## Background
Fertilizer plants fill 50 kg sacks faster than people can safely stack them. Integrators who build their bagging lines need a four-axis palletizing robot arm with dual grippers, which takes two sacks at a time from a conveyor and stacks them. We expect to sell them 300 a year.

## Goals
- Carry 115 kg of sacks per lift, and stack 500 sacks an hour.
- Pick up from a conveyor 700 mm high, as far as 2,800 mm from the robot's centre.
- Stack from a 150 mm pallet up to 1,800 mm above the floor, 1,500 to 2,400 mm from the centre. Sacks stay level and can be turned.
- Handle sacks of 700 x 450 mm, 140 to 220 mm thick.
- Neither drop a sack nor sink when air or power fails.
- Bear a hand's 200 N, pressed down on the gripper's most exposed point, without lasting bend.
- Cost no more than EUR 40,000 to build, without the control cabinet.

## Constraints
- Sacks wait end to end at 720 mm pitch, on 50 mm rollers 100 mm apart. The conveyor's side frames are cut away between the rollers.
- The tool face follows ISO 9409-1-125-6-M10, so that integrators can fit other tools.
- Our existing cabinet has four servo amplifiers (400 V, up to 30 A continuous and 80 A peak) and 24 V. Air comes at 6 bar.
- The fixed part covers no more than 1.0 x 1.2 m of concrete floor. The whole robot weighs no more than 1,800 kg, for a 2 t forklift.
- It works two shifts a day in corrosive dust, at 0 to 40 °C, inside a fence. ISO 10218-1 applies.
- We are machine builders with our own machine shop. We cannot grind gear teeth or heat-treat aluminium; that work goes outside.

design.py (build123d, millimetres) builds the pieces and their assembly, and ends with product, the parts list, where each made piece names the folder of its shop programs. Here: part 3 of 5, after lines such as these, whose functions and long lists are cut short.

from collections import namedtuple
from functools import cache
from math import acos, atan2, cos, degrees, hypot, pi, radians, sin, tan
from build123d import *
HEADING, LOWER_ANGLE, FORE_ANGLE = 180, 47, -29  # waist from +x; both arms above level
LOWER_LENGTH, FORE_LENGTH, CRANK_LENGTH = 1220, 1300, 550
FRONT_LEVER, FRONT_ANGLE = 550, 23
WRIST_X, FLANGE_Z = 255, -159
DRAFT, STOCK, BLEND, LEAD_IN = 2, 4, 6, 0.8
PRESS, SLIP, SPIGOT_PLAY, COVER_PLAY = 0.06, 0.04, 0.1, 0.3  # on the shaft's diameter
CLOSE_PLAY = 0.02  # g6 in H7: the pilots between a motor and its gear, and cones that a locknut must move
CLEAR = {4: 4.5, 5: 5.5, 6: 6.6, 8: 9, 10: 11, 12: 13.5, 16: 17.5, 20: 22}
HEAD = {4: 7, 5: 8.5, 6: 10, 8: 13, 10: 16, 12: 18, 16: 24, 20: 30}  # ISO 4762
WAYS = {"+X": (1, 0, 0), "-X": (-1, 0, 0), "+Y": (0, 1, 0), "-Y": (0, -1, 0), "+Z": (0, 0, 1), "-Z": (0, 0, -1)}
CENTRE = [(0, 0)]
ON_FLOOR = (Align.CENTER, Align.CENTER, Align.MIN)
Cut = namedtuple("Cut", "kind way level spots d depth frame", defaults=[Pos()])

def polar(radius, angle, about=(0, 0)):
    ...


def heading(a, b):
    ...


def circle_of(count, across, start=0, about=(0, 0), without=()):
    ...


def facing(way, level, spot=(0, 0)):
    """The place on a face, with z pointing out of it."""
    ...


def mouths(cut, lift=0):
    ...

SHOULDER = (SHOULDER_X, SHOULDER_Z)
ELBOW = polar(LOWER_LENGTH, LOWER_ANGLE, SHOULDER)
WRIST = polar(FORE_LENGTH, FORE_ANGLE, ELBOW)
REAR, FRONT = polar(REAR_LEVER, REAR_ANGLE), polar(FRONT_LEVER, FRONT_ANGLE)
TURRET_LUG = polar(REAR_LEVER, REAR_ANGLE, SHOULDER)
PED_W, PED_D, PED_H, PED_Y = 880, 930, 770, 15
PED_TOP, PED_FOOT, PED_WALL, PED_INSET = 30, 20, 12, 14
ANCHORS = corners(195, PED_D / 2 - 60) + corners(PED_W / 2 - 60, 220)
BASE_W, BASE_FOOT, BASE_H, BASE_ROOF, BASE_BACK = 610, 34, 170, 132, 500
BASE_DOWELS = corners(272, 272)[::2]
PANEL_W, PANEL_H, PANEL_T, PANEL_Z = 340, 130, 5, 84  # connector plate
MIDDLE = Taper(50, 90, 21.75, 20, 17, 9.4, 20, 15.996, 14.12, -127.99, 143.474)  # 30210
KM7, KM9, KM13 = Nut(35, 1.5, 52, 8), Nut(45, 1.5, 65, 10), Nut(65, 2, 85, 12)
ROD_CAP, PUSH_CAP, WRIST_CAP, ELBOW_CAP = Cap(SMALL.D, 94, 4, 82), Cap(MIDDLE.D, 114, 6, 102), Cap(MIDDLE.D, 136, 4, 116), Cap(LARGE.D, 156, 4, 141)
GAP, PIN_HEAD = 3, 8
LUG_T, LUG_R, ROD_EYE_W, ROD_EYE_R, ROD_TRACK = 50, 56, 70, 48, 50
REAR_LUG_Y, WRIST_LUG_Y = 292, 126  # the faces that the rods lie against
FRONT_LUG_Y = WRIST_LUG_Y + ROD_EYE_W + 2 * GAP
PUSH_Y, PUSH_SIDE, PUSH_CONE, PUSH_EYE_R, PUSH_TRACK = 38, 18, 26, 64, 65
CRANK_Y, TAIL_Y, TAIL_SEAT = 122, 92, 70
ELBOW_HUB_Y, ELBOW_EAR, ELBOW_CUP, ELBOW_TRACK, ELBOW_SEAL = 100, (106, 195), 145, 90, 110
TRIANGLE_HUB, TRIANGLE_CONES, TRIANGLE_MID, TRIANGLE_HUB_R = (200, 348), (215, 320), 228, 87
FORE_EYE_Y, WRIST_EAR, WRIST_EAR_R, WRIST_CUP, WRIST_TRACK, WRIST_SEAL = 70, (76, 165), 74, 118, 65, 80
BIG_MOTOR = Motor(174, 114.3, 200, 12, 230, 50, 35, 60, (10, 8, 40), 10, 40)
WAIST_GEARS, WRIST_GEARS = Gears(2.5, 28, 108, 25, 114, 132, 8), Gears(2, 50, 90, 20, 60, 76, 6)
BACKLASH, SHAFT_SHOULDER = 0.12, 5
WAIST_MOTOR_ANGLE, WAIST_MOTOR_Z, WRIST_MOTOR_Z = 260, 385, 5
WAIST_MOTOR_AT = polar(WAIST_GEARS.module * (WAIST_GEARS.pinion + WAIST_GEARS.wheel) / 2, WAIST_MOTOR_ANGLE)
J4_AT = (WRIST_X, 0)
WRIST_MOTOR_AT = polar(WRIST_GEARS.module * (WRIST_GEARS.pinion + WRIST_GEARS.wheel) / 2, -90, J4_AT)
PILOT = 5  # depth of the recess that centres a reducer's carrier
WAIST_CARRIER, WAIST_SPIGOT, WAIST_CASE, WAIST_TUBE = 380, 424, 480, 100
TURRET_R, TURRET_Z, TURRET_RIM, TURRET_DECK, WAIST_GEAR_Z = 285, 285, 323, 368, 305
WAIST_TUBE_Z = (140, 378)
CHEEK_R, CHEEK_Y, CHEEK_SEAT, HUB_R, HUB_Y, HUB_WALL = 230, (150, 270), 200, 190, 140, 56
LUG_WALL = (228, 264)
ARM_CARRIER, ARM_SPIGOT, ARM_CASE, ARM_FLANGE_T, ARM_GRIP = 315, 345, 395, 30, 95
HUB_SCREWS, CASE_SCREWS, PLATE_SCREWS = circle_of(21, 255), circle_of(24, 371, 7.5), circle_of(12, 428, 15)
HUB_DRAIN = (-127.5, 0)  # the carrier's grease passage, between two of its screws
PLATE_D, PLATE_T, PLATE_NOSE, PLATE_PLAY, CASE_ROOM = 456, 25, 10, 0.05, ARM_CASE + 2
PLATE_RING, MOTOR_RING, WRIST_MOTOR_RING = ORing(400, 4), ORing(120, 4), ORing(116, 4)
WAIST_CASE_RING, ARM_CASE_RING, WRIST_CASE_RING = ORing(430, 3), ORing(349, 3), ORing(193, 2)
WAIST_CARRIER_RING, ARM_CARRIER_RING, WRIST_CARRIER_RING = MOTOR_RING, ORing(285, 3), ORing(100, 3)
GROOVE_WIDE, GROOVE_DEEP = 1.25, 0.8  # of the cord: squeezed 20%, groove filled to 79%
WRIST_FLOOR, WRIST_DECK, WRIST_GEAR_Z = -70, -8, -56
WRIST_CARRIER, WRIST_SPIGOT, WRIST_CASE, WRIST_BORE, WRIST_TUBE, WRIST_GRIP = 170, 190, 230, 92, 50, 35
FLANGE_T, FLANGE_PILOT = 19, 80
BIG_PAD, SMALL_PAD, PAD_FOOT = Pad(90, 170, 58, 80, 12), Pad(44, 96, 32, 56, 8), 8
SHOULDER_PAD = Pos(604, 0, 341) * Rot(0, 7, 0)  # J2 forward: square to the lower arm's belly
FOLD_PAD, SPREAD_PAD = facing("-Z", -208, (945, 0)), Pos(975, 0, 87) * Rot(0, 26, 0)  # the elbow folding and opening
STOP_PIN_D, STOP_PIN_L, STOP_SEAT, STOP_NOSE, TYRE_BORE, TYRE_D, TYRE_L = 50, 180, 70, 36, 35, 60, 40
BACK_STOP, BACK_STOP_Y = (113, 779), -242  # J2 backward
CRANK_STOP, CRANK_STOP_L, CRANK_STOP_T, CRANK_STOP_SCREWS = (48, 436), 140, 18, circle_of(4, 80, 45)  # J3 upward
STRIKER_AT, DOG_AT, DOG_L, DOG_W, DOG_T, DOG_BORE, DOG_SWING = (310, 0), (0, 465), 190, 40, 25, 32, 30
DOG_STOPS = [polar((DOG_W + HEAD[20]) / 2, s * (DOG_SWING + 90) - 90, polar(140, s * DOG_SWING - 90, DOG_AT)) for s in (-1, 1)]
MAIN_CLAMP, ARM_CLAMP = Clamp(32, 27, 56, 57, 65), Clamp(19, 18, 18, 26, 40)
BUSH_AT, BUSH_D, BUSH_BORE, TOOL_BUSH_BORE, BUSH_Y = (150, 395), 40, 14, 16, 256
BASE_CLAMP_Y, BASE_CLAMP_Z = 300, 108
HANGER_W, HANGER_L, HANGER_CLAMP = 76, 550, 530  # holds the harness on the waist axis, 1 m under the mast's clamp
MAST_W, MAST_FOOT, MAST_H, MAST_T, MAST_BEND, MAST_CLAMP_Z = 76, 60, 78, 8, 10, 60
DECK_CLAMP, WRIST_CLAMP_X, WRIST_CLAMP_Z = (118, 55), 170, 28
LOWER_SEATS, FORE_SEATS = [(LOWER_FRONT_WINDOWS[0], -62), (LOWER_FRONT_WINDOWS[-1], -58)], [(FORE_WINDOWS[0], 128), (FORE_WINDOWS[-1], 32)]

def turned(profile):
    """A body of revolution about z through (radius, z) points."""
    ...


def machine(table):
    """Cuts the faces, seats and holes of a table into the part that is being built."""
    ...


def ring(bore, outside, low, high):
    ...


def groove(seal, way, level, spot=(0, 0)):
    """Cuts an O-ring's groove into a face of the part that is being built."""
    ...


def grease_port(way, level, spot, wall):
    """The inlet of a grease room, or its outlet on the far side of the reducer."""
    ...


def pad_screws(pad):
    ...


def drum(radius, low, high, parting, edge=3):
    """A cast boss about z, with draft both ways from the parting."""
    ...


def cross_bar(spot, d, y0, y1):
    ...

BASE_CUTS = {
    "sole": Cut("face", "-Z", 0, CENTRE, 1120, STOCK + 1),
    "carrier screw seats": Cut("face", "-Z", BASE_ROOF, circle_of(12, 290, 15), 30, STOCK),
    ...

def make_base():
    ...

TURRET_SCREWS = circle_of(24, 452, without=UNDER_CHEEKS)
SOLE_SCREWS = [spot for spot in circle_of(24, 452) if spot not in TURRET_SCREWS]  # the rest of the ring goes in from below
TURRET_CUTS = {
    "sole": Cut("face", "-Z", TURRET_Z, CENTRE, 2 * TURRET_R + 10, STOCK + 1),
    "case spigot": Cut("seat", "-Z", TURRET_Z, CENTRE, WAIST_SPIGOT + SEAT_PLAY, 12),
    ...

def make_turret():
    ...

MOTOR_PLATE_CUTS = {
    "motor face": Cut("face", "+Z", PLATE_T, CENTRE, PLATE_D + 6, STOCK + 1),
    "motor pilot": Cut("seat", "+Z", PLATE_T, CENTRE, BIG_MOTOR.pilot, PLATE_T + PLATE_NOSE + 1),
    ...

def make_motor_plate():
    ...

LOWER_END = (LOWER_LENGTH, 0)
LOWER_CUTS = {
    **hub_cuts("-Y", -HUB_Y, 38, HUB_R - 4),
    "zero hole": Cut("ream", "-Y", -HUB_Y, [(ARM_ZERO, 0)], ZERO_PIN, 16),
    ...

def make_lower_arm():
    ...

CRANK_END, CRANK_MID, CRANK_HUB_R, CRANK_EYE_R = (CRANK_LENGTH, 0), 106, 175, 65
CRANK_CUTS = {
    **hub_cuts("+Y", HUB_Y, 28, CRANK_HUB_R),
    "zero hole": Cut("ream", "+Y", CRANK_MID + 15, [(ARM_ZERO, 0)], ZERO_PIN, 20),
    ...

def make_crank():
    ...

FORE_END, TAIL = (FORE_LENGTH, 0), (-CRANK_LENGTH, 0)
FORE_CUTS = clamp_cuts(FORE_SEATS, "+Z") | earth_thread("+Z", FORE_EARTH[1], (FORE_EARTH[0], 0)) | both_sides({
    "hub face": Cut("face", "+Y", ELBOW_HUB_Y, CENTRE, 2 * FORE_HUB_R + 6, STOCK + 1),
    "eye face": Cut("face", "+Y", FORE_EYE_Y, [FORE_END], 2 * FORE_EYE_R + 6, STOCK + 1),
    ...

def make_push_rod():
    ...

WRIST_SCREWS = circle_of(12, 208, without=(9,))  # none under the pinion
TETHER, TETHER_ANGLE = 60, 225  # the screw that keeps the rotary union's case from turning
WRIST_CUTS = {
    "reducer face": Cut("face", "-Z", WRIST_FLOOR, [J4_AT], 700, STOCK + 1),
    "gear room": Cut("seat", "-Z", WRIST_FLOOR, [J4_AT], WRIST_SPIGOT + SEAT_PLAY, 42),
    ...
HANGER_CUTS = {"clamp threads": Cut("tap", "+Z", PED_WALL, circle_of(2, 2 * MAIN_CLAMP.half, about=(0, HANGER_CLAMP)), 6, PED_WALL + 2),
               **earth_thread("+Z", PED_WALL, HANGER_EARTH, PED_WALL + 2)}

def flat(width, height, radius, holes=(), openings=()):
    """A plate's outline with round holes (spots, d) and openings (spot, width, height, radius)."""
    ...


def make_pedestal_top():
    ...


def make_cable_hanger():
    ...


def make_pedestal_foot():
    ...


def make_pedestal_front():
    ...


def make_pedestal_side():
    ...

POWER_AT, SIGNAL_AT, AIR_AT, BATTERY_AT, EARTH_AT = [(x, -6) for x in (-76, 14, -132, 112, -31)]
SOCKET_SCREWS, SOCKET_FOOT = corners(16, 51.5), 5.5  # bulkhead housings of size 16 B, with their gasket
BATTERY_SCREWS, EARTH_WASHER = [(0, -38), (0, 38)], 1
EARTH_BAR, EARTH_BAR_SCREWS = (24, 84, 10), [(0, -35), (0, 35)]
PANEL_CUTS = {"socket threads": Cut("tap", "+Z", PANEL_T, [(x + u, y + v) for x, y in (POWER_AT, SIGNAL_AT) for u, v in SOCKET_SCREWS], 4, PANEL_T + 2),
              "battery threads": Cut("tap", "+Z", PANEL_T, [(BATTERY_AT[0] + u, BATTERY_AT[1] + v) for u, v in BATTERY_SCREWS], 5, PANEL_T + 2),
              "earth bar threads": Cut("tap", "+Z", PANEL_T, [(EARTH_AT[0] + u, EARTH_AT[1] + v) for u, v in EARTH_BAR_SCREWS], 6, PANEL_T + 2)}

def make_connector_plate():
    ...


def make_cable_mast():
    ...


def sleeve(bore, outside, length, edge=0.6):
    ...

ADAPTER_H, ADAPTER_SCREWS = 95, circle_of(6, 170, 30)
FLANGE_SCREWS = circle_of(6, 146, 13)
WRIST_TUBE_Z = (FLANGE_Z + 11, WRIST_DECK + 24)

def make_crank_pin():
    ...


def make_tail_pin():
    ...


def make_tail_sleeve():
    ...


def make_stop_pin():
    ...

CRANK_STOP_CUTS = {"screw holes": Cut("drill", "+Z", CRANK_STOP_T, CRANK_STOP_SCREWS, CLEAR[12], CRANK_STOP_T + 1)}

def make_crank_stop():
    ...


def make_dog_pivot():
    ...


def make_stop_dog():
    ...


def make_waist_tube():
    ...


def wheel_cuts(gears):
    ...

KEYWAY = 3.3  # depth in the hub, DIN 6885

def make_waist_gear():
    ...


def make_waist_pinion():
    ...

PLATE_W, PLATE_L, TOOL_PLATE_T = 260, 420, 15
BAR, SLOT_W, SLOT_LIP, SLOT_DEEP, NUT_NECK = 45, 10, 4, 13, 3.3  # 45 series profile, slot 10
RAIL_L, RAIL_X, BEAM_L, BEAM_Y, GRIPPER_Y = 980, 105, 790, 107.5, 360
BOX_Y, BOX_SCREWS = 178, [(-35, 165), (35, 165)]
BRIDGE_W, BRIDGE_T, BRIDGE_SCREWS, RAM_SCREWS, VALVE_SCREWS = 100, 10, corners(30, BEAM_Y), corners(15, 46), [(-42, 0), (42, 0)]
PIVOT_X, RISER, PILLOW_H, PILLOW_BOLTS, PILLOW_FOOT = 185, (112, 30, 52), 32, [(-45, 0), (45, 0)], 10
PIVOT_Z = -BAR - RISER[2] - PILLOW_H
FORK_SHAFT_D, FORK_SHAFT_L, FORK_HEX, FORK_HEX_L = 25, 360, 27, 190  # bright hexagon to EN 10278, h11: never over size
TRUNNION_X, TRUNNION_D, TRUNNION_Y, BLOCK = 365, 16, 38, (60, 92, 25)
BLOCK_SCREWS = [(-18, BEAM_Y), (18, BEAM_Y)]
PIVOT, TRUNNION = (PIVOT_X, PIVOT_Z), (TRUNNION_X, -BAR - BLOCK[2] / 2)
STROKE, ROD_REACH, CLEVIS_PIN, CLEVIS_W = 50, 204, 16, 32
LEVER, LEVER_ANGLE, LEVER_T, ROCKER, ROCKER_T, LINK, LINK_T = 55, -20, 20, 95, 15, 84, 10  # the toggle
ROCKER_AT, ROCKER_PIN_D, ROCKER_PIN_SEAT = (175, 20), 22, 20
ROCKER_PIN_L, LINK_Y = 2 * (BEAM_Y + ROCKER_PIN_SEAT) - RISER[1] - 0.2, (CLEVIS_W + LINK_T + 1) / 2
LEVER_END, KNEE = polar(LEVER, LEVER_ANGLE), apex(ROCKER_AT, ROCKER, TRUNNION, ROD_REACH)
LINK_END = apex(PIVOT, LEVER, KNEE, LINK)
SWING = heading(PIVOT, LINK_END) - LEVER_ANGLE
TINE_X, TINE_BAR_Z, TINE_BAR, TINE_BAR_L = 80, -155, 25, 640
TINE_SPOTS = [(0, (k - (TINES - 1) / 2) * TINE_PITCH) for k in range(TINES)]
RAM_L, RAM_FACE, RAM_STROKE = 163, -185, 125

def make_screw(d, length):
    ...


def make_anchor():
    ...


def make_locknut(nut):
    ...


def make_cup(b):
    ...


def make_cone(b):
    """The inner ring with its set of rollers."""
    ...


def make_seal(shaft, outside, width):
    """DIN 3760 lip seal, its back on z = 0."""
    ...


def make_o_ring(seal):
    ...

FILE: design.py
def make_nipple():
    with BuildPart() as nipple:
        add(turned([(0, -5.5), (4.4, -5.5), (5, -4.9), (5, 0), (3, 0), (3, 3), (2.45, 4.4), (2.45, 5.8), (3.25, 6.8), (3.25, 7.9), (1.6, 10.5), (1, 10.5), (1, 10), (0, 10)]))
        with BuildSketch():
            RegularPolygon(5.5, 6, major_radius=False, rotation=30)
        extrude(amount=3)
        with Locations((0, 0, 9.6)):
            Sphere(0.9)  # the ball that closes it
        add(ring(0, 2.5, -5.5, 3), mode=Mode.SUBTRACT)
    return nipple.part


def make_grease_plug():
    with BuildPart() as plug:
        add(turned([(0, -8), (4.4, -8), (5, -7.4), (5, 0), (0, 0)]))
        with BuildSketch():
            RegularPolygon(2.5, 6, major_radius=False)
        extrude(amount=-4, mode=Mode.SUBTRACT)
    return plug.part


MOTOR_FLANGE, SOCKET_OUT, STACK = 18, 20, 0.66


def motor_sockets(m):
    """Mouths of the power and the encoder socket."""
    return (m.square / 2 + SOCKET_OUT, 0, m.length - 35), (m.square / 2 + SOCKET_OUT / 2, 0, m.length + 11)


@cache
def make_motor_housing(m):
    a = m.square / 2
    with BuildPart() as housing:
        extrude(flat(m.square, m.square, 12, [(circle_of(4, m.circle, 45), CLEAR[m.screw])]), MOTOR_FLANGE)
        with BuildSketch() as section:
            Rectangle(m.square - 2, m.square - 2)
            chamfer(section.vertices(), 0.31 * m.square)
        extrude(amount=m.length)
        add(ring(0, m.pilot - CLOSE_PLAY, -3, 0))
        add(facing("+X", a - 4, (0, m.length - 35)) * ring(0, m.socket, 0, SOCKET_OUT + 4))
        add([ring(0, m.square - 24, 24, m.length - 18), ring(0, 2 * m.shaft + 10, 4, m.length), ring(0, m.shaft + 6, -3, 4)], mode=Mode.SUBTRACT)
    return housing.part


def make_motor_stator(m):
    bore, back, end = 0.29 * m.square + 0.6, m.square / 2 - 12, STACK * m.length
    return turned([(bore + 2, 27), (back - 3, 27), (back - 3, 38), (back, 38), (back, end - 11), (back - 3, end - 11), (back - 3, end),
                   (bore + 2, end), (bore + 2, end - 11), (bore, end - 11), (bore, 38), (bore + 2, 38)])


def key_seat(m):
    return Pos(m.shaft / 2 + 3 - m.key[1], 0, -(m.reach + SHAFT_SHOULDER) / 2)


def make_key(m):
    with BuildPart() as key:
        with BuildSketch(Plane.YZ):
            SlotOverall(m.key[2], m.key[0], rotation=90)
        extrude(amount=m.key[1])
    return key.part


@cache
def make_motor_rotor(m):
    r, journal, magnets, end = m.shaft / 2 - 0.01, m.shaft / 2 + 2.5, 0.29 * m.square, STACK * m.length - 11
    with BuildPart() as rotor:
        add(turned([(0, 24 - m.reach), (m.end_screw / 2, 24 - m.reach), (m.end_screw / 2, -m.reach), (r - 1, -m.reach), (r, 1 - m.reach), (r, -SHAFT_SHOULDER),
                    (journal, -SHAFT_SHOULDER), (journal, 38), (magnets, 38), (magnets, end), (journal, end), (journal, m.length - 1), (5, m.length - 1),
                    (5, m.length + 12), (0, m.length + 12)]))
        add(key_seat(m) * make_key(m), mode=Mode.SUBTRACT)
    return rotor.part


def make_motor_bearing(m):
    return turned(sleeve(m.shaft + 5.06, 2 * m.shaft + 10, 16))


def make_motor_brake(m):
    return ring(m.shaft + 6, m.square - 24, STACK * m.length + 8, m.length - 18)


def make_motor_encoder(m):
    with BuildPart() as encoder:
        add([ring(10.1, 0.56 * m.square, m.length, m.length + 14), ring(20, 0.4 * m.square, m.length + 14, m.length + 20)])
        add(ring(0, 0.52 * m.square, m.length + 20, m.length + 21.6))  # its board
    return encoder.part


@cache
def make_motor_cap(m):
    with BuildPart() as cover:
        with BuildSketch(Plane.XY.offset(m.length)) as section:
            Rectangle(m.square - 4, m.square - 4)
            chamfer(section.vertices(), 0.3 * m.square)
        extrude(amount=24)
        chamfer(cover.faces().sort_by(Axis.Z)[-1].edges(), 4)
        add(drum(0.35 * m.square, m.length + 10, m.length + m.cap, m.length + 10, 8))
        add(facing("+X", m.square / 2 - 6, (0, m.length + 11)) * ring(0, 15, 0, SOCKET_OUT / 2 + 6))
        add([ring(0, 0.62 * m.square, m.length, m.length + m.cap - 5), ring(0, 0.88 * m.square, m.length, m.length + 19)], mode=Mode.SUBTRACT)
    return cover.part


WAIST_FLANGE_Z = TURRET_Z - 45
WAIST_BODY_R = 215
WAIST_CASE_HOLES = {"turret": Cut("tap", "+Z", TURRET_Z, TURRET_SCREWS, 12, 28), **grease_port("-X", -WAIST_BODY_R, (0, BASE_H + 18), WAIST_BODY_R - WAIST_CARRIER / 2)}
WRIST_CASE_HOLES = grease_port("-Y", -WRIST_CASE / 2, (0, FLANGE_Z + FLANGE_T + 16), (WRIST_CASE - WRIST_CARRIER) / 2)
WAIST_CARRIER_HOLES = {"base": Cut("tap", "-Z", BASE_H - PILOT, BASE_CUTS["carrier screw holes"].spots, 16, 32)}
WRIST_CARRIER_HOLES = {"flange": Cut("tap", "-Z", FLANGE_Z + FLANGE_T, FLANGE_SCREWS, 10, 22)}


def input_holes(gears, level):
    return {"gear": Cut("tap", "+Z", level, circle_of(6, gears.circle), gears.screw, 18)}


def unit(profile, table, sealed=None):
    with BuildPart() as body:
        add(turned(profile))
        machine(table)
        if sealed:
            groove(*sealed)
    return body.part


def make_waist_case():
    bore, spigot = WAIST_CARRIER / 2, (WAIST_SPIGOT - SPIGOT_PLAY) / 2
    return unit([(bore, BASE_H + 4), (WAIST_BODY_R, BASE_H + 4), (WAIST_BODY_R, WAIST_FLANGE_Z), (WAIST_CASE / 2, WAIST_FLANGE_Z), (WAIST_CASE / 2, TURRET_Z),
                 (spigot, TURRET_Z), (spigot, TURRET_Z + 9), (spigot - 1, TURRET_Z + 10), (bore, TURRET_Z + 10)],
                {**WAIST_CASE_HOLES, "holes": Cut("bore", "+Z", TURRET_Z, SOLE_SCREWS, CLEAR[12], TURRET_Z - WAIST_FLANGE_Z)}, (WAIST_CASE_RING, "+Z", TURRET_Z))


def make_waist_carrier():
    r, low = (WAIST_CARRIER - SPIGOT_PLAY) / 2, BASE_H - PILOT
    return unit([(53, low), (r - 1, low), (r, low + 1), (r, TURRET_Z + 8), (75, TURRET_Z + 8), (75, 210.1), (81, 210.1), (81, 199.9), (53, 199.9)],
                WAIST_CARRIER_HOLES, (WAIST_CARRIER_RING, "-Z", low))


def input_sleeve(gears, bore, outside, low, level):
    spigot = (gears.bore - SLIP) / 2
    return unit([(bore / 2, low), (outside / 2 + 5, low), (outside / 2 + 5, low + 10), (outside / 2, low + 10), (outside / 2, level),
                 (spigot, level), (spigot, level + 6), (bore / 2, level + 6)], input_holes(gears, level))


def make_waist_input():
    return input_sleeve(WAIST_GEARS, WAIST_TUBE + 6, 149.9, 200, WAIST_GEAR_Z)


def make_wrist_input():
    return input_sleeve(WRIST_GEARS, WRIST_TUBE + 4, WRIST_BORE - 0.1, -125, WRIST_GEAR_Z)


def make_wrist_case():
    bore, spigot, low = WRIST_CARRIER / 2 + 0.05, (WRIST_SPIGOT - SPIGOT_PLAY) / 2, FLANGE_Z + FLANGE_T + 4
    return unit([(bore, low), (WRIST_CASE / 2, low), (WRIST_CASE / 2, WRIST_FLOOR), (spigot, WRIST_FLOOR), (spigot, WRIST_FLOOR + 6), (spigot - 1, WRIST_FLOOR + 7), (bore, WRIST_FLOOR + 7)],
                {"heads": Cut("face", "-Z", WRIST_FLOOR - WRIST_GRIP, WRIST_SCREWS, 15, 40), "holes": Cut("bore", "+Z", WRIST_FLOOR, WRIST_SCREWS, CLEAR[8], WRIST_GRIP), **WRIST_CASE_HOLES},
                (WRIST_CASE_RING, "+Z", WRIST_FLOOR))


def make_wrist_carrier():
    low, bore = FLANGE_Z + FLANGE_T, WRIST_BORE / 2
    return unit([(bore, low), (WRIST_CARRIER / 2, low), (WRIST_CARRIER / 2, WRIST_FLOOR + 6), (bore, WRIST_FLOOR + 6),
                 (bore, -114.9), (bore + 6, -114.9), (bore + 6, -125.1), (bore, -125.1)], WRIST_CARRIER_HOLES, (WRIST_CARRIER_RING, "-Z", low))


ARM_OUTPUT, ARM_MOTOR_Y = HUB_Y - PILOT, CHEEK_Y[1] + PLATE_T


def make_arm_case():
    bore, spigot, top = ARM_CARRIER / 2, (ARM_SPIGOT - SPIGOT_PLAY) / 2, CHEEK_SEAT + ARM_FLANGE_T
    return unit([(bore, HUB_Y + 3), (spigot - 1, HUB_Y + 3), (spigot, HUB_Y + 4), (spigot, CHEEK_SEAT), (ARM_CASE / 2, CHEEK_SEAT), (ARM_CASE / 2, top),
                 (spigot, top), (spigot, CHEEK_Y[1] - 2), (bore + LEAD_IN, CHEEK_Y[1] - 2), (bore, CHEEK_Y[1] - 2 - LEAD_IN)],
                {"holes": Cut("bore", "+Z", top, CASE_SCREWS, CLEAR[12], ARM_FLANGE_T)}, (ARM_CASE_RING, "-Z", CHEEK_SEAT))


def make_arm_carrier():
    r, seat = (ARM_CARRIER - SPIGOT_PLAY) / 2, ARM_OUTPUT + ARM_GRIP
    return unit([(0, ARM_OUTPUT), (r - 1, ARM_OUTPUT), (r, ARM_OUTPUT + 1), (r, seat + 20), (30, seat + 20), (30, 189.9), (0, 189.9)],
                {"heads": Cut("face", "+Z", seat, HUB_SCREWS, 26, 20), "holes": Cut("bore", "+Z", seat, HUB_SCREWS, CLEAR[16], ARM_GRIP),
                 "grease passage": Cut("bore", "+Z", seat + 20, [HUB_DRAIN], 8, ARM_GRIP + 20)},
                (ARM_CARRIER_RING, "-Z", ARM_OUTPUT))


def make_arm_input():
    """The reducer's input gear, bored for the motor shaft; z = 0 is the motor's flange."""
    m, end = BIG_MOTOR, 190 - ARM_MOTOR_Y
    with BuildPart() as gear:
        add(turned([(m.shaft / 2, -m.reach - 1), (m.shaft / 2 + 5, -m.reach - 1), (m.shaft / 2 + 5, end), (29.95, end), (29.95, -SHAFT_SHOULDER), (m.shaft / 2, -SHAFT_SHOULDER)]))
        Box(m.shaft / 2 + KEYWAY, m.key[0], m.reach + 2, align=(Align.MIN, Align.CENTER, Align.MAX), mode=Mode.SUBTRACT)
    return gear.part


def make_end_washer(m):
    return ring(CLEAR[m.end_screw], m.shaft + 8, -m.reach - 5, -m.reach - 1)


def make_pad_foot(pad):
    with BuildPart() as foot:
        extrude(flat(pad.wide, pad.long, 6, [(pad_screws(pad), CLEAR[pad.screw])]), PAD_FOOT)
    return foot.part


def make_stop_pad(pad):
    with BuildPart() as buffer:
        extrude(Pos(0, 0, PAD_FOOT) * flat(pad.wide, pad.long, 6), pad.high - PAD_FOOT, taper=4)
        with Locations(*pad_screws(pad)):
            Hole(HEAD[pad.screw] / 2 + 5)
    return buffer.part


def make_earth_bar():
    with BuildPart() as bar:
        extrude(flat(*EARTH_BAR[:2], 2, [(EARTH_BAR_SCREWS, CLEAR[6])]), EARTH_BAR[2])
    return bar.part


UNION_D, UNION_H, UNION_SPIGOT, UNION_COLLAR, UNION_PORTS, TETHER_T = 56, 66, 20, 4, (24, 50), 2
TETHER_Z = WRIST_DECK + 2 - WRIST_TUBE_Z[1]


def make_union_rotor():
    """z = 0 is the top of the wrist tube."""
    r = (WRIST_TUBE - 8 - SLIP) / 2
    return turned([(0, -UNION_SPIGOT), (r - 1, -UNION_SPIGOT), (r, 1 - UNION_SPIGOT), (r, 0), (WRIST_TUBE / 2, 0), (WRIST_TUBE / 2, UNION_COLLAR), (15, UNION_COLLAR),
                   (15, 14), (19, 14), (19, UNION_H - 8), (0, UNION_H - 8)])


def make_union_case():
    with BuildPart() as case:
        add(turned([(15.05, UNION_COLLAR + 0.1), (UNION_D / 2, UNION_COLLAR + 0.1), (UNION_D / 2, UNION_H), (0, UNION_H), (0, UNION_H - 7.9), (19.05, UNION_H - 7.9), (19.05, 13.9), (15.05, 13.9)]))
        add([facing("+X", UNION_D / 2, (0, z)) * ring(0, 15, -4, 4) for z in UNION_PORTS])
        with BuildSketch(Plane.XZ.rotated((0, 0, TETHER_ANGLE))):  # its sprung tether
            Polygon((26, 12), (26, 12 - TETHER_T), (46, 12 - TETHER_T), (46, TETHER_Z), (TETHER + 8, TETHER_Z), (TETHER + 8, TETHER_Z + TETHER_T),
                    (46 + TETHER_T, TETHER_Z + TETHER_T), (46 + TETHER_T, 12), align=None)
        extrude(amount=8, both=True)
        with Locations(polar(TETHER, TETHER_ANGLE)):
            Hole(CLEAR[6] / 2)
    return case.part


def make_cable_clamp(c):
    """The bundle runs along y."""
    top = c.high + c.bore / 2 + 8
    with BuildPart() as clamp:  # its two halves are drawn as one
        extrude(flat(2 * c.half + 18, 28, 4), top)
        add(facing("+Y", -14, (0, c.high)) * turned([(0, 0), (c.bore / 2 + 2, 0), (c.bore / 2, 4), (c.bore / 2, 24), (c.bore / 2 + 2, 28), (0, 28)]), mode=Mode.SUBTRACT)
        with Locations((-c.half, 0, top), (c.half, 0, top)):
            CounterBoreHole(CLEAR[6] / 2, 5.5, top - c.grip)
    return clamp.part


def make_cable_bush(bore):
    return turned([(bore / 2, -20), (BUSH_D / 2 - 1, -20), (BUSH_D / 2, -18), (BUSH_D / 2, 0), (BUSH_D / 2 + 5, 0), (BUSH_D / 2 + 4, 4), (bore / 2, 4)])


def make_panel_socket():
    with BuildPart() as socket:
        extrude(flat(44, 113, 4, [(SOCKET_SCREWS, CLEAR[4])]), SOCKET_FOOT)
        extrude(flat(43, 93, 4), 28)
        extrude(flat(34, 84, 3), -16)
        with BuildSketch(Plane.XY.offset(16)):  # the two locking levers, thrown open
            RectangleRounded(57, 128, 6)
            RectangleRounded(42, 120, 2, mode=Mode.SUBTRACT)
            Rectangle(60, 56, mode=Mode.SUBTRACT)
        extrude(amount=10)
        extrude(Pos(0, 0, 14) * flat(36, 85, 3), 14, mode=Mode.SUBTRACT)
    return socket.part


def make_battery_box():
    with BuildPart() as box:
        extrude(flat(78, 90, 4, [(BATTERY_SCREWS, CLEAR[5])]), 5)
        extrude(flat(76, 64, 8), 62)
        add(ring(0, 12, -10, 0))
    return box.part


def make_air_inlet():
    with BuildPart() as fitting:
        add(ring(0, 16, -22, 20))
        with BuildSketch():
            RegularPolygon(11, 6, major_radius=False)
        extrude(amount=7)
        Hole(3)
    return fitting.part


def make_air_inlet_nut():
    with BuildPart() as nut:
        with BuildSketch():
            RegularPolygon(11, 6, major_radius=False)
            Circle(8, mode=Mode.SUBTRACT)
        extrude(amount=5)
    return nut.part


def make_slot_nut():
    """z = 0 is the face of the profile; the slot runs along x."""
    with BuildPart() as nut:
        with BuildSketch(Plane.YZ), Locations((0, -SLOT_LIP)):
            Polygon((5.5, -7.5), (7.5, -5), (7.5, 0), (4.85, 0), (4.85, NUT_NECK), (-4.85, NUT_NECK), (-4.85, 0), (-7.5, 0), (-7.5, -5), (-5.5, -7.5), align=None)
        extrude(amount=11, both=True)
        Hole(4)
    return nut.part


def make_pillow_block():
    with BuildPart() as block:
        extrude(flat(RISER[0], 20, 6, [(PILLOW_BOLTS, 10)]), PILLOW_FOOT)
        with BuildSketch(Plane.XZ):
            Rectangle(56, PILLOW_H, align=(Align.CENTER, Align.MIN))
            with Locations((0, PILLOW_H)):
                Circle(29)
        extrude(amount=9, both=True)
        add(cross_bar((0, PILLOW_H), 33.1, -10, 10), mode=Mode.SUBTRACT)
    return block.part


COLLAR_R = FORK_SHAFT_D / 2 + 5
COLLAR_HOLES = {"set screw": Cut("tap", "+X", COLLAR_R, [(0, 14.5)], 5, 5)}


def make_pillow_ring():
    bore, r = FORK_SHAFT_D / 2, COLLAR_R
    return unit([(bore, -12), (r, -12), (r, -10.1), (r - 1, -10.1), (r - 1, 10.1), (r, 10.1), (r, 19), (bore, 19)], {"hole": COLLAR_HOLES["set screw"]._replace(kind="bore", depth=8)})


def make_set_screw(length):
    with BuildPart() as screw:
        add(turned([(0, -length), (1.9, -length), (2.5, 0.6 - length), (2.5, 0), (0, 0)]))
        with BuildSketch():
            RegularPolygon(1.25, 6, major_radius=False)
        extrude(amount=-2, mode=Mode.SUBTRACT)
    return screw.part


CYLINDER_ENDS, CYLINDER_PORTS, PORT_Z = (-45, 111), (-28.5, 94.5), 48
PISTON_OUT, PISTON_L = CYLINDER_ENDS[0] + 45, 20


def make_fork_cylinder():
    """ISO 15552, bore 50; the trunnion lies on y and the rod points to -x."""
    front, back = CYLINDER_ENDS
    with BuildPart() as barrel:
        for start, length, size in ((front, back - front, 61), (front, 33, 65), (back - 33, 33, 65), (-12, 24, 2 * TRUNNION_Y - 1)):
            extrude(Plane.YZ.offset(start) * flat(size, size, 7), length)
        add(cross_bar((0, 0), TRUNNION_D - 0.05, -TRUNNION_Y - 16, TRUNNION_Y + 16))
        add([facing("+X", 0) * ring(0, 40, front - 27, back + 4), *[Pos(x, 0) * ring(0, 15, 28, PORT_Z) for x in CYLINDER_PORTS]])
        add([facing("+X", 0) * ring(0, 50, PISTON_OUT, PISTON_OUT + PISTON_L + STROKE), facing("+X", 0) * ring(0, 20.1, front - 27, PISTON_OUT)], mode=Mode.SUBTRACT)
    return barrel.part


def make_fork_rod():
    """Piston, rod and clevis, extended."""
    with BuildPart() as rod:
        add([facing("+X", 0) * ring(0, 49.9, PISTON_OUT, PISTON_OUT + PISTON_L), facing("+X", 0) * ring(0, 20, 60 - ROD_REACH, PISTON_OUT)])
        with Locations((22.5 - ROD_REACH, 0)):  # ISO 8140, M16 x 1.5
            Box(83, CLEVIS_W, CLEVIS_W)
        with BuildSketch(Plane.YZ.offset(64 - ROD_REACH)):  # the locknut, by which the knee is set past centre
            RegularPolygon(12, 6, major_radius=False)
        extrude(amount=8)
        with Locations((-ROD_REACH, 0)):
            Box(64, 16, 32, mode=Mode.SUBTRACT)
        add(cross_bar((-ROD_REACH, 0), CLEVIS_PIN, -16, 16), mode=Mode.SUBTRACT)
    return rod.part


KNEE_Y = LINK_Y + LINK_T / 2


def make_clevis_pin():
    r, y = CLEVIS_PIN / 2 - 0.025, KNEE_Y
    return turned([(0, -y - 5), (r - 0.6, -y - 5), (r, -y - 4.4), (r, -y - 1.55), (6, -y - 1.55), (6, -y - 0.2), (r, -y - 0.2), (r, y), (11, y), (11, y + 3), (0, y + 3)])


def make_e_clip():
    with BuildPart() as clip:
        with BuildSketch():
            Circle(11.5)
            Circle(6, mode=Mode.SUBTRACT)
            Rectangle(12, 10.2, align=(Align.MIN, Align.CENTER), mode=Mode.SUBTRACT)
        extrude(amount=1.3)
    return clip.part


RAM_HOLES = {"bridge": Cut("tap", "+Z", 0, RAM_SCREWS, 8, 13)}
RAM_PLATE_HOLES = {"plate": Cut("tap", "-Z", RAM_FACE, RAM_SCREWS, 8, 12)}
RAM_GUIDES, RAM_PORTS = [(0, -34), (0, 34)], [(44, 0, -70), (-44, 0, -140)]


def make_press_cylinder():
    with BuildPart() as barrel:
        extrude(flat(48, 112, 4), -RAM_L)
        for x, y, z in RAM_PORTS:  # elbow fittings
            with Locations((0.8 * x, y, z - 14)):
                Box(31, 13, 13)
            add(Pos(x, y, z) * ring(0, 12, -10, 0))
        add([ring(0, 32, -35 - RAM_STROKE, -20), ring(0, 16.1, -RAM_L, -30), *[Pos(spot) * ring(0, 16.1, -RAM_L, -20) for spot in RAM_GUIDES]], mode=Mode.SUBTRACT)
        machine(RAM_HOLES)
    return barrel.part


def make_press_ram():
    with BuildPart() as ram:
        extrude(Pos(0, 0, RAM_FACE) * flat(44, 110, 4), 12)
        machine(RAM_PLATE_HOLES)
        add([ring(0, 31.9, -35, -20), *[Pos(spot) * ring(0, 16, RAM_FACE + 12, -22) for spot in RAM_GUIDES + CENTRE]])
    return ram.part


VALVE_SIZE, VALVE_TOP, FEED_Z = (70, 66, 44), 56, 16
VALVE_PORTS = [(x, y) for x in (-18, 18) for y in (-22, 0, 22)]
BOX_SIZE = (110, 100, 42)
BOX_HOLES = {"plate": Cut("tap", "+Z", 0, [(x, y - BOX_Y) for x, y in BOX_SCREWS], 6, 12)}


def make_valve_block():
    with BuildPart() as block:
        extrude(flat(BRIDGE_W - 2, VALVE_SIZE[1], 3, [(VALVE_SCREWS, CLEAR[6])]), 6)
        Box(*VALVE_SIZE[:2], 24, align=ON_FLOOR)
        with GridLocations(0, 22, 1, 3):
            Box(VALVE_SIZE[0], 20, VALVE_SIZE[2], align=ON_FLOOR)
        with Locations(*VALVE_PORTS):
            Cylinder(6, VALVE_TOP, align=ON_FLOOR)
    return block.part


def make_junction_box():
    with BuildPart() as box:
        extrude(flat(*BOX_SIZE[:2], 6), -BOX_SIZE[2])
        machine(BOX_HOLES)
    return box.part


# ---- Where the links stand

def link(spot, angle=0, y=0):
    return ARM * Pos(spot[0], y, spot[1]) * Rot(0, -angle, 0)


FOOT = Pos(0, 0, PED_H)
ARM = FOOT * Rot(0, 0, HEADING)
LOWER, FORE, CRANK = link(SHOULDER, LOWER_ANGLE), link(ELBOW, FORE_ANGLE), link(SHOULDER, FORE_ANGLE + 180)
PUSH = link(polar(CRANK_LENGTH, FORE_ANGLE + 180, SHOULDER), LOWER_ANGLE)
TRIANGLE, HAND = link(ELBOW), link(WRIST)
REAR_ROD = link(TURRET_LUG, LOWER_ANGLE, REAR_LUG_Y + GAP + ROD_EYE_W / 2)
UPPER_ROD = link(polar(FRONT_LEVER, FRONT_ANGLE, ELBOW), FORE_ANGLE, WRIST_LUG_Y + GAP + ROD_EYE_W / 2)
TOOL = HAND * Pos(WRIST_X, 0, FLANGE_Z)
PLATE_Z = -ADAPTER_H - TOOL_PLATE_T
HALF_TURN = [Rot(0, 0, 0), Rot(0, 0, 180)]

# A station is a place where pieces meet: its frame, the body that is fixed there and the one that moves.
Station = namedtuple("Station", "name frame fixed moving")
PEDESTAL = Station("pedestal", Pos(0, PED_Y), "base", None)
BASE = Station("base", FOOT, "base", None)
PANEL = Station("panel", FOOT * Plane((0, BASE_BACK, PANEL_Z), (-1, 0, 0), (0, 1, 0)).location, "base", None)
WAIST = Station("J1", ARM, "base", "turret")
J2 = Station("J2", ARM * facing("-Y", 0, SHOULDER), "turret", "lower arm")

J3 = Station("J3", ARM * facing("+Y", 0, SHOULDER), "turret", "crank")
J4 = Station("J4", HAND * Pos(J4_AT), "wrist", "tool")
HUBS = [J2._replace(frame=LOWER * facing("-Y", 0)), J3._replace(frame=CRANK * facing("+Y", 0))]
WAIST_INPUT = Station("J1 input", ARM * Rot(0, 0, WAIST_MOTOR_ANGLE), "turret", "J1 input")
WRIST_INPUT = Station("J4 input", J4.frame * Rot(0, 0, -90), "wrist", "J4 input")
MOTORS = [Station("J1 rotor", ARM * Pos(*WAIST_MOTOR_AT, WAIST_MOTOR_Z) * Rot(0, 0, WAIST_MOTOR_ANGLE), "turret", "J1 rotor"),
          *[Station(f"{s.name} rotor", s.frame * Pos(0, 0, ARM_MOTOR_Y) * HALF_TURN[1], "turret", f"{s.name} rotor") for s in (J2, J3)]]
J4_MOTOR = Station("J4 rotor", HAND * Pos(*WRIST_MOTOR_AT, WRIST_MOTOR_Z), "wrist", "J4 rotor")
SHAFTS = [MOTORS[0]._replace(frame=MOTORS[0].frame * Rot(0, 0, 180 / WAIST_GEARS.pinion)), *MOTORS[1:]]
J4_SHAFT = J4_MOTOR._replace(frame=J4_MOTOR.frame * Rot(0, 0, 180 / WRIST_GEARS.pinion - 90))
ELBOW_PIVOT = Station("elbow", FORE * facing("+Y", 0), "lower arm", "forearm")
TRIANGLE_PIVOT = Station("triangle pivot", ELBOW_PIVOT.frame, "forearm", "triangle")
WRIST_PIVOT = Station("wrist pivot", HAND * facing("+Y", 0), "forearm", "wrist")
CRANK_PIVOT = Station("crank pin", CRANK * facing("-Y", 0, CRANK_END), "crank", "push rod")
TAIL_PIVOT = Station("tail pin", FORE * facing("-Y", 0, TAIL), "forearm", "push rod")
LUGS = [Station("turret lug", ARM * facing("+Y", REAR_LUG_Y, TURRET_LUG), "turret", "rear rod"),
        Station("rear lug", TRIANGLE * facing("+Y", REAR_LUG_Y, REAR), "triangle", "rear rod"),
        Station("front lug", TRIANGLE * facing("-Y", FRONT_LUG_Y, FRONT), "triangle", "upper rod"),
        Station("wrist lug", HAND * facing("+Y", WRIST_LUG_Y, FRONT), "wrist", "upper rod")]
PADS = [Station("shoulder pad", ARM * SHOULDER_PAD, "turret", None), Station("fold pad", LOWER * FOLD_PAD, "lower arm", None), Station("spread pad", LOWER * SPREAD_PAD, "lower arm", None)]
STOPS = [Station("striker", ARM * facing("-Z", TURRET_Z + STOP_SEAT, STRIKER_AT), "turret", None), Station("back stop", ARM * facing("+Y", BACK_STOP_Y, BACK_STOP), "turret", None),
         Station("crank stop", ARM * facing("-Y", LUG_WALL[0], CRANK_STOP), "turret", None)]
DOG = Station("J1 dog", FOOT * Pos(*DOG_AT, BASE_H), "base", "dog")
HANGER = Station("hanger", FOOT * facing("+Y", -MAIN_CLAMP.high - PED_WALL, (0, -PED_TOP)), "base", None)
UNION = Station("union", J4.frame * Pos(0, 0, WRIST_TUBE_Z[1]), "wrist", "tool")
PLATES = [J2._replace(frame=J2.frame * Pos(0, 0, CHEEK_Y[1])), J3._replace(frame=J3.frame * Pos(0, 0, CHEEK_Y[1]) * Rot(0, 0, 90))]
INLETS = [Station(WAIST.name, ARM * mouths(TURRET_CUTS["grease port"])[0], "turret", None), J4._replace(frame=HAND * mouths(WRIST_CUTS["grease port"])[0]),
          *[s._replace(frame=s.frame * mouths(MOTOR_PLATE_CUTS["grease port"])[0]) for s in PLATES]]
OUTLETS = [Station(s.name, frame * mouths(table["grease port"])[0], body, None) for s, frame, table, body in (
    (WAIST, ARM, WAIST_CASE_HOLES, "turret"), (J2, LOWER, LOWER_CUTS, "lower arm"), (J3, CRANK, CRANK_CUTS, "crank"), (J4, J4.frame, WRIST_CASE_HOLES, "wrist"))]
BONDS = [Station(f"{name} bond", frame * mouths(table["earth thread"])[0], body, None) for name, frame, table, body in (
    ("base", FOOT, BASE_CUTS, "base"), ("pedestal", HANGER.frame, HANGER_CUTS, "base"), ("turret", ARM, TURRET_CUTS, "turret"),
    ("lower arm", LOWER, LOWER_CUTS, "lower arm"), ("forearm", FORE, FORE_CUTS, "forearm"))]
CLAMPS = [Station("base clamp", FOOT * facing("-Z", BASE_CLAMP_Z, (0, BASE_CLAMP_Y)), "base", None),
          Station("mast clamp", ARM * facing("+X", -MAIN_CLAMP.high, (0, TURRET_DECK + MAST_CLAMP_Z)), "turret", None),
          Station("hanger clamp", HANGER.frame * Pos(0, HANGER_CLAMP, PED_WALL), "base", None)]
ARM_CLAMPS = [Station(f"{body} {k}", frame * facing(side, z, (x, 0)) * Rot(0, 0, -90), body, None)
              for body, frame, side, seats in (("lower arm", LOWER, "-Z", LOWER_SEATS), ("forearm", FORE, "+Z", FORE_SEATS), ("wrist", HAND, "+Z", [(WRIST_CLAMP_X, WRIST_CLAMP_Z)]))
              for k, (x, z) in enumerate(seats, 1)] + [Station("deck", ARM * Pos(*DECK_CLAMP, TURRET_DECK), "turret", None)]
BUSHES = [Station(f"{s.name} bush", ARM * facing(way, BUSH_Y * WAYS[way][1], BUSH_AT), "turret", None) for s, way in ((J2, "-Y"), (J3, "+Y"))]
CAPS = [Station(station.name, frame * facing("+Y" if y > 0 else "-Y", y, spot), body, None) for station, frame, body, spot, y in (
    (LUGS[0], REAR_ROD, "rear rod", (0, 0), ROD_EYE_W / 2), (LUGS[1], REAR_ROD, "rear rod", LOWER_END, ROD_EYE_W / 2),
    (LUGS[2], UPPER_ROD, "upper rod", (0, 0), -ROD_EYE_W / 2), (LUGS[3], UPPER_ROD, "upper rod", FORE_END, ROD_EYE_W / 2),
    (CRANK_PIVOT, PUSH, "push rod", (0, 0), -PUSH_Y), (TAIL_PIVOT, FORE, "forearm", TAIL, TAIL_Y), (TAIL_PIVOT, FORE, "forearm", TAIL, -TAIL_Y),
    (WRIST_PIVOT, HAND, "wrist", (0, 0), -WRIST_EAR[1]), (WRIST_PIVOT, HAND, "wrist", (0, 0), WRIST_EAR[1]),
    (ELBOW_PIVOT, LOWER, "lower arm", LOWER_END, -ELBOW_EAR[1]), (TRIANGLE_PIVOT, TRIANGLE, "triangle", (0, 0), TRIANGLE_HUB[1]))]
CAPPED = {ROD_CAP: CAPS[:4], PUSH_CAP: CAPS[4:7], WRIST_CAP: CAPS[7:9], ELBOW_CAP: CAPS[9:]}
FRAME = Station("tool", TOOL, "tool", None)
GRIPPERS = [Station(f"press {k + 1}", TOOL * turn * Pos(0, GRIPPER_Y, PLATE_Z - BAR), "tool", f"press {k + 1}") for k, turn in enumerate(HALF_TURN)]
SIDES = [Station(f"side {2 * i + k + 1}", g.frame * turn, "tool", None) for i, g in enumerate(GRIPPERS) for k, turn in enumerate(HALF_TURN)]
FORKS = [Station(f"fork {k + 1}", s.frame * Pos(PIVOT_X, 0, PIVOT_Z) * Rot(0, -SWING, 0), "tool", f"fork {k + 1}") for k, s in enumerate(SIDES)]


def toggle_stations(name, origin, along, still, turning):
    return [Station(f"{name} {k}", s.frame * Pos(origin[0], 0, origin[1]) * Rot(0, -heading(*along), 0), still.format(k), turning.format(k)) for k, s in enumerate(SIDES, 1)]


CYLINDERS = toggle_stations("cylinder", TRUNNION, (KNEE, TRUNNION), "barrel {}", "piston {}")
ROCKERS = toggle_stations("rocker", ROCKER_AT, (ROCKER_AT, KNEE), "tool", "rocker {}")
LINKS = toggle_stations("links", KNEE, (KNEE, LINK_END), "piston {}", "links {}")

Copy = namedtuple("Copy", "name piece station body place")
COPIES = []


def copies(side, name, stations, piece, places):
    """Copies of a piece at each station, noted with their body for the product's lists."""
    placed = []
    for station in [stations] if isinstance(stations, Station) else stations:
        for place in places or [Pos()]:
            number = 1 + sum(c.piece == name for c in COPIES)
            COPIES.append(Copy(f"{name}-{number}", name, station.name, getattr(station, side), station.frame * place))
            placed.append(COPIES[-1].place * piece)
    return placed


def fixed(name, stations, piece, *places):
    return copies("fixed", name, stations, piece, places)


def moving(name, stations, piece, *places):
    return copies("moving", name, stations, piece, places)


def casting(name, frame, piece):
    return fixed(name, Station(name, frame, name.lower(), None), piece)[0]


SCREW_SIZES, RING_SIZES = {}, {}


def screws(on, name, stations, d, length, places):
    SCREW_SIZES[name] = f"ISO4762 M{d}x{length}"
    return on(name, stations, make_screw(d, length), *places)


def up(z, spots=CENTRE):
    return [facing("+Z", z, spot) for spot in spots]


def down(z, spots=CENTRE):
    return [facing("-Z", z, spot) for spot in spots]


def back_to_back(bearing, low, high):
    """Two bearings whose cones have their backs at low and high."""
    return down(low + bearing.T) + up(high - bearing.T)


def clamp_screws(c):
    return up(c.grip, [(-c.half, 0), (c.half, 0)])


def o_ring(on, name, stations, seal, way, level):
    """An O-ring in the groove of a face that looks that way."""
    RING_SIZES[name] = f"ORING {seal.bore}x{seal.cord}"
    return on(name, stations, make_o_ring(seal), facing(way, level) * Pos(0, 0, -GROOVE_DEEP * seal.cord / 2))


def wall(distance):
    return Pos(0, -distance + PED_WALL, PED_FOOT) * Rot(90, 0, 0)


PILLOWS = [(PIVOT_X, -BEAM_Y), (PIVOT_X, BEAM_Y)]
COLLARS = [facing("-Y", -BEAM_Y), facing("+Y", BEAM_Y)]
PILLOW_SCREWS = [(x + u, y) for x, y in PILLOWS for u, _ in PILLOW_BOLTS]
TRUNNION_SCREWS = [(TRUNNION_X + u, s * y) for s in (-1, 1) for u, y in BLOCK_SCREWS]
EARTH_BAR_PLACE = facing("-Z", 0, EARTH_AT)
TINE_PLACES = [(TINE_X, y) for _, y in TINE_SPOTS]

if __name__ == "__main__":
    assembly = Compound(children=[
        *fixed("Pedestal foot", PEDESTAL, make_pedestal_foot()),  # Pedestal foot
        *fixed("Pedestal front", PEDESTAL, make_pedestal_front(), *[turn * wall(PED_D / 2 - PED_INSET) for turn in HALF_TURN]),  # Pedestal front
        *fixed("Pedestal side", PEDESTAL, make_pedestal_side(), *[turn * Rot(0, 0, 90) * wall(PED_W / 2 - PED_INSET - PED_WALL) for turn in HALF_TURN]),  # Pedestal side
        *fixed("Pedestal top", PEDESTAL, make_pedestal_top(), *up(PED_H - PED_TOP)),  # Pedestal top
        *fixed("Cable hanger", HANGER, make_cable_hanger()),  # Cable hanger
        *fixed("Base dowel", BASE, ring(0, 16, 0, 50), *up(-20, BASE_DOWELS)),  # Base dowel
        *fixed("Floor anchor", PEDESTAL, make_anchor(), *up(PED_FOOT, ANCHORS)),  # Floor anchor
        casting("Base", FOOT, make_base()),  # Base-1
        *screws(fixed, "Base bolt", BASE, 20, 60, mouths(BASE_CUTS["bolt holes"])),  # Base bolt
        *fixed("Connector plate", PANEL, make_connector_plate()),  # Connector plate
        *screws(fixed, "Connector plate screw", BASE, 6, 16, mouths(BASE_CUTS["panel threads"], PANEL_T)),  # Connector plate screw
        *fixed("Power socket", PANEL, make_panel_socket(), *up(PANEL_T, [POWER_AT])),  # Power socket
        *fixed("Signal socket", PANEL, make_panel_socket(), *up(PANEL_T, [SIGNAL_AT])),  # Signal socket
        *fixed("Battery box", PANEL, make_battery_box(), *up(PANEL_T, [BATTERY_AT])),  # Battery box
        *screws(fixed, "Socket screw", PANEL, 4, 10, mouths(PANEL_CUTS["socket threads"], SOCKET_FOOT)),  # Socket screw
        *screws(fixed, "Battery box screw", PANEL, 5, 10, mouths(PANEL_CUTS["battery threads"], 5)),  # Battery box screw
        *fixed("Earth bar", PANEL, make_earth_bar(), EARTH_BAR_PLACE),  # Earth bar
        *screws(fixed, "Earth bar screw", PANEL, 6, 16, [EARTH_BAR_PLACE * place for place in up(EARTH_BAR[2], EARTH_BAR_SCREWS)]),  # Earth bar screw
        *fixed("Earth lock washer", BONDS, ring(6.4, 11, 0, EARTH_WASHER)),  # Earth lock washer
        *screws(fixed, "Earth screw", BONDS, 6, 10, up(EARTH_WASHER)),  # Earth screw
        *fixed("Air inlet", PANEL, make_air_inlet(), *up(PANEL_T, [AIR_AT])),  # Air inlet
        *fixed("Air inlet nut", PANEL, make_air_inlet_nut(), *down(0, [AIR_AT])),  # Air inlet nut
        *fixed("Waist tube", WAIST, make_waist_tube(), *up(WAIST_TUBE_Z[0])),  # Waist tube
        *fixed("Waist reducer carrier", WAIST, make_waist_carrier()),  # Waist reducer carrier
        *moving("Waist reducer case", WAIST, make_waist_case()),  # Waist reducer case
        *moving("Waist reducer input", WAIST_INPUT, make_waist_input()),  # Waist reducer input
        *o_ring(fixed, "Waist carrier O-ring", WAIST, WAIST_CARRIER_RING, "-Z", BASE_H - PILOT),  # Waist carrier O-ring
        *o_ring(moving, "Waist case O-ring", WAIST, WAIST_CASE_RING, "+Z", TURRET_Z),  # Waist case O-ring
        *screws(fixed, "Waist carrier screw", BASE, 16, 60, mouths(BASE_CUTS["carrier screw seats"])),  # Waist carrier screw
        *moving("Waist gear", WAIST_INPUT, make_waist_gear(), *up(WAIST_GEAR_Z)),  # Waist gear
        *screws(moving, "Waist gear screw", WAIST_INPUT, 8, 40, mouths(wheel_cuts(WAIST_GEARS)["screw holes"], WAIST_GEAR_Z)),  # Waist gear screw
        casting("Turret", ARM, make_turret()),  # Turret-1
        *screws(moving, "Turret screw", WAIST, 12, 60, mouths(TURRET_CUTS["screw seats"])),  # Turret screw
        *screws(moving, "Turret sole screw", WAIST, 12, 65, down(WAIST_FLANGE_Z, SOLE_SCREWS)),  # Turret sole screw
        *fixed("Stop pin", STOPS[:2], make_stop_pin()),  # Stop pin
        *fixed("Crank stop", STOPS[2], make_crank_stop()),  # Crank stop
        *screws(fixed, "Crank stop screw", STOPS[2], 12, 50, mouths(CRANK_STOP_CUTS["screw holes"])),  # Crank stop screw
        *fixed("Stop sleeve", STOPS[:2], ring(TYRE_BORE, TYRE_D, -TYRE_L, 0), *up(STOP_PIN_L)),  # Stop sleeve
        *fixed("Stop sleeve", STOPS[2], ring(TYRE_BORE, TYRE_D, -TYRE_L, 0), *up(CRANK_STOP_L)),  # Stop sleeve
        *moving("Stop dog", DOG, make_stop_dog()),  # Stop dog
        *fixed("Dog pivot", DOG, make_dog_pivot()),  # Dog pivot
        *screws(fixed, "Dog pivot screw", DOG, 20, 65, up(DOG_T + 6)),  # Dog pivot screw
        *screws(fixed, "Dog stop screw", BASE, 20, 35, up(BASE_H, DOG_STOPS)),  # Dog stop screw
        *moving("Waist seal", WAIST, make_seal(WAIST_TUBE, WAIST_TUBE + 20, 12), *down(TURRET_DECK - 1)),  # Waist seal
        *moving("Cable mast", WAIST, make_cable_mast(), *up(TURRET_DECK)),  # Cable mast
        *screws(moving, "Mast screw", WAIST, 8, 20, mouths(TURRET_CUTS["mast threads"], MAST_T)),  # Mast screw
        *fixed("Harness clamp", CLAMPS, make_cable_clamp(MAIN_CLAMP)),  # Harness clamp
        *screws(fixed, "Harness clamp screw", CLAMPS, 6, MAIN_CLAMP.screw, clamp_screws(MAIN_CLAMP)),  # Harness clamp screw
        *fixed("Cable grommet", BUSHES, make_cable_bush(BUSH_BORE)),  # Cable grommet
        *fixed("Shoulder pad", PADS[0], make_stop_pad(BIG_PAD)),  # Shoulder pad
        *fixed("Shoulder pad foot", PADS[0], make_pad_foot(BIG_PAD)),  # Shoulder pad foot
        *screws(fixed, "Shoulder pad screw", PADS[0], BIG_PAD.screw, 25, up(PAD_FOOT, pad_screws(BIG_PAD))),  # Shoulder pad screw
        *fixed("Stop pad", PADS[1:], make_stop_pad(SMALL_PAD)),  # Stop pad
        *fixed("Stop pad foot", PADS[1:], make_pad_foot(SMALL_PAD)),  # Stop pad foot
        *screws(fixed, "Stop pad screw", PADS[1:], SMALL_PAD.screw, 20, up(PAD_FOOT, pad_screws(SMALL_PAD))),  # Stop pad screw
        casting("Lower arm", LOWER, make_lower_arm()),  # Lower arm-1
        casting("Crank", CRANK, make_crank()),  # Crank-1
        *fixed("Arm reducer case", [J2, J3], make_arm_case()),  # Arm reducer case
        *moving("Arm reducer carrier", HUBS, make_arm_carrier()),  # Arm reducer carrier
        *moving("Arm reducer input", MOTORS[1:], make_arm_input()),  # Arm reducer input
        *screws(fixed, "Arm case screw", [J2, J3], 12, 50, up(CHEEK_SEAT + ARM_FLANGE_T, CASE_SCREWS)),  # Arm case screw
        *screws(moving, "Arm hub screw", HUBS[0], 16, 130, up(ARM_OUTPUT + ARM_GRIP, HUB_SCREWS)),  # Arm hub screw
        *screws(moving, "Crank hub screw", HUBS[1], 16, 120, up(ARM_OUTPUT + ARM_GRIP, HUB_SCREWS)),  # Crank hub screw
        *o_ring(fixed, "Arm case O-ring", [J2, J3], ARM_CASE_RING, "-Z", CHEEK_SEAT),  # Arm case O-ring
        *o_ring(moving, "Arm carrier O-ring", HUBS, ARM_CARRIER_RING, "-Z", ARM_OUTPUT),  # Arm carrier O-ring
        *fixed("Motor plate", PLATES, make_motor_plate()),  # Motor plate
        *o_ring(fixed, "Motor plate O-ring", [J2, J3], PLATE_RING, "-Z", CHEEK_Y[1]),  # Motor plate O-ring
        *screws(fixed, "Motor plate screw", [J2, J3], 10, 30, mouths(MOTOR_PLATE_CUTS["screw holes"], CHEEK_Y[1])),  # Motor plate screw
        *fixed("Grease nipple", INLETS, make_nipple()),  # Grease nipple
        *fixed("Grease plug", OUTLETS, make_grease_plug()),  # Grease plug
        *o_ring(fixed, "Axis flange O-ring", MOTORS, MOTOR_RING, "+Z", 0),  # Axis flange O-ring
        *fixed("Axis motor housing", MOTORS, make_motor_housing(BIG_MOTOR)),  # Axis motor housing
        *fixed("Axis motor stator", MOTORS, make_motor_stator(BIG_MOTOR)),  # Axis motor stator
        *moving("Axis motor rotor", SHAFTS, make_motor_rotor(BIG_MOTOR)),  # Axis motor rotor
        *fixed("Axis motor bearing", MOTORS, make_motor_bearing(BIG_MOTOR), *up(4), *up(BIG_MOTOR.length - 17)),  # Axis motor bearing
        *fixed("Axis motor brake", MOTORS, make_motor_brake(BIG_MOTOR)),  # Axis motor brake
        *fixed("Axis motor encoder", MOTORS, make_motor_encoder(BIG_MOTOR)),  # Axis motor encoder
        *fixed("Axis motor cap", MOTORS, make_motor_cap(BIG_MOTOR)),  # Axis motor cap
        *moving("Axis motor key", SHAFTS, make_key(BIG_MOTOR), key_seat(BIG_MOTOR)),  # Axis motor key
        *moving("Axis end washer", SHAFTS, make_end_washer(BIG_MOTOR)),  # Axis end washer
        *screws(moving, "Axis end screw", SHAFTS, BIG_MOTOR.end_screw, 25, down(-BIG_MOTOR.reach - 5)),  # Axis end screw
        *screws(fixed, "Axis motor screw", MOTORS, BIG_MOTOR.screw, 40, up(MOTOR_FLANGE, circle_of(4, BIG_MOTOR.circle, 45))),  # Axis motor screw
        *moving("Waist pinion", SHAFTS[0], make_waist_pinion()),  # Waist pinion
        casting("Push rod", PUSH, make_push_rod()),  # Push rod-1
        *fixed("Crank pin", CRANK_PIVOT, make_crank_pin()),  # Crank pin
        *fixed("Tail pin", TAIL_PIVOT, make_tail_pin()),  # Tail pin
        *fixed("Tail sleeve", TAIL_PIVOT, make_tail_sleeve(), *up(PUSH_CONE)),  # Tail sleeve
        *moving("Push bearing cup", [CRANK_PIVOT, TAIL_PIVOT], make_cup(MIDDLE), *back_to_back(MIDDLE, -PUSH_CONE, PUSH_CONE)),  # Push bearing cup
        *fixed("Push bearing cone", [CRANK_PIVOT, TAIL_PIVOT], make_cone(MIDDLE), *back_to_back(MIDDLE, -PUSH_CONE, PUSH_CONE)),  # Push bearing cone
        *moving("Push seal", CRANK_PIVOT, make_seal(PUSH_TRACK, MIDDLE.D, 10), *up(-PUSH_Y)),  # Push seal
        *moving("Push seal", TAIL_PIVOT, make_seal(PUSH_TRACK, MIDDLE.D, 10), *up(-PUSH_Y), *down(PUSH_Y)),  # Push seal
        *fixed("Locknut KM9", CRANK_PIVOT, make_locknut(KM9), *up(PUSH_CONE)),  # Locknut KM9
        *fixed("Locknut KM9", TAIL_PIVOT, make_locknut(KM9), *up(TAIL_SEAT + 1)),  # Locknut KM9
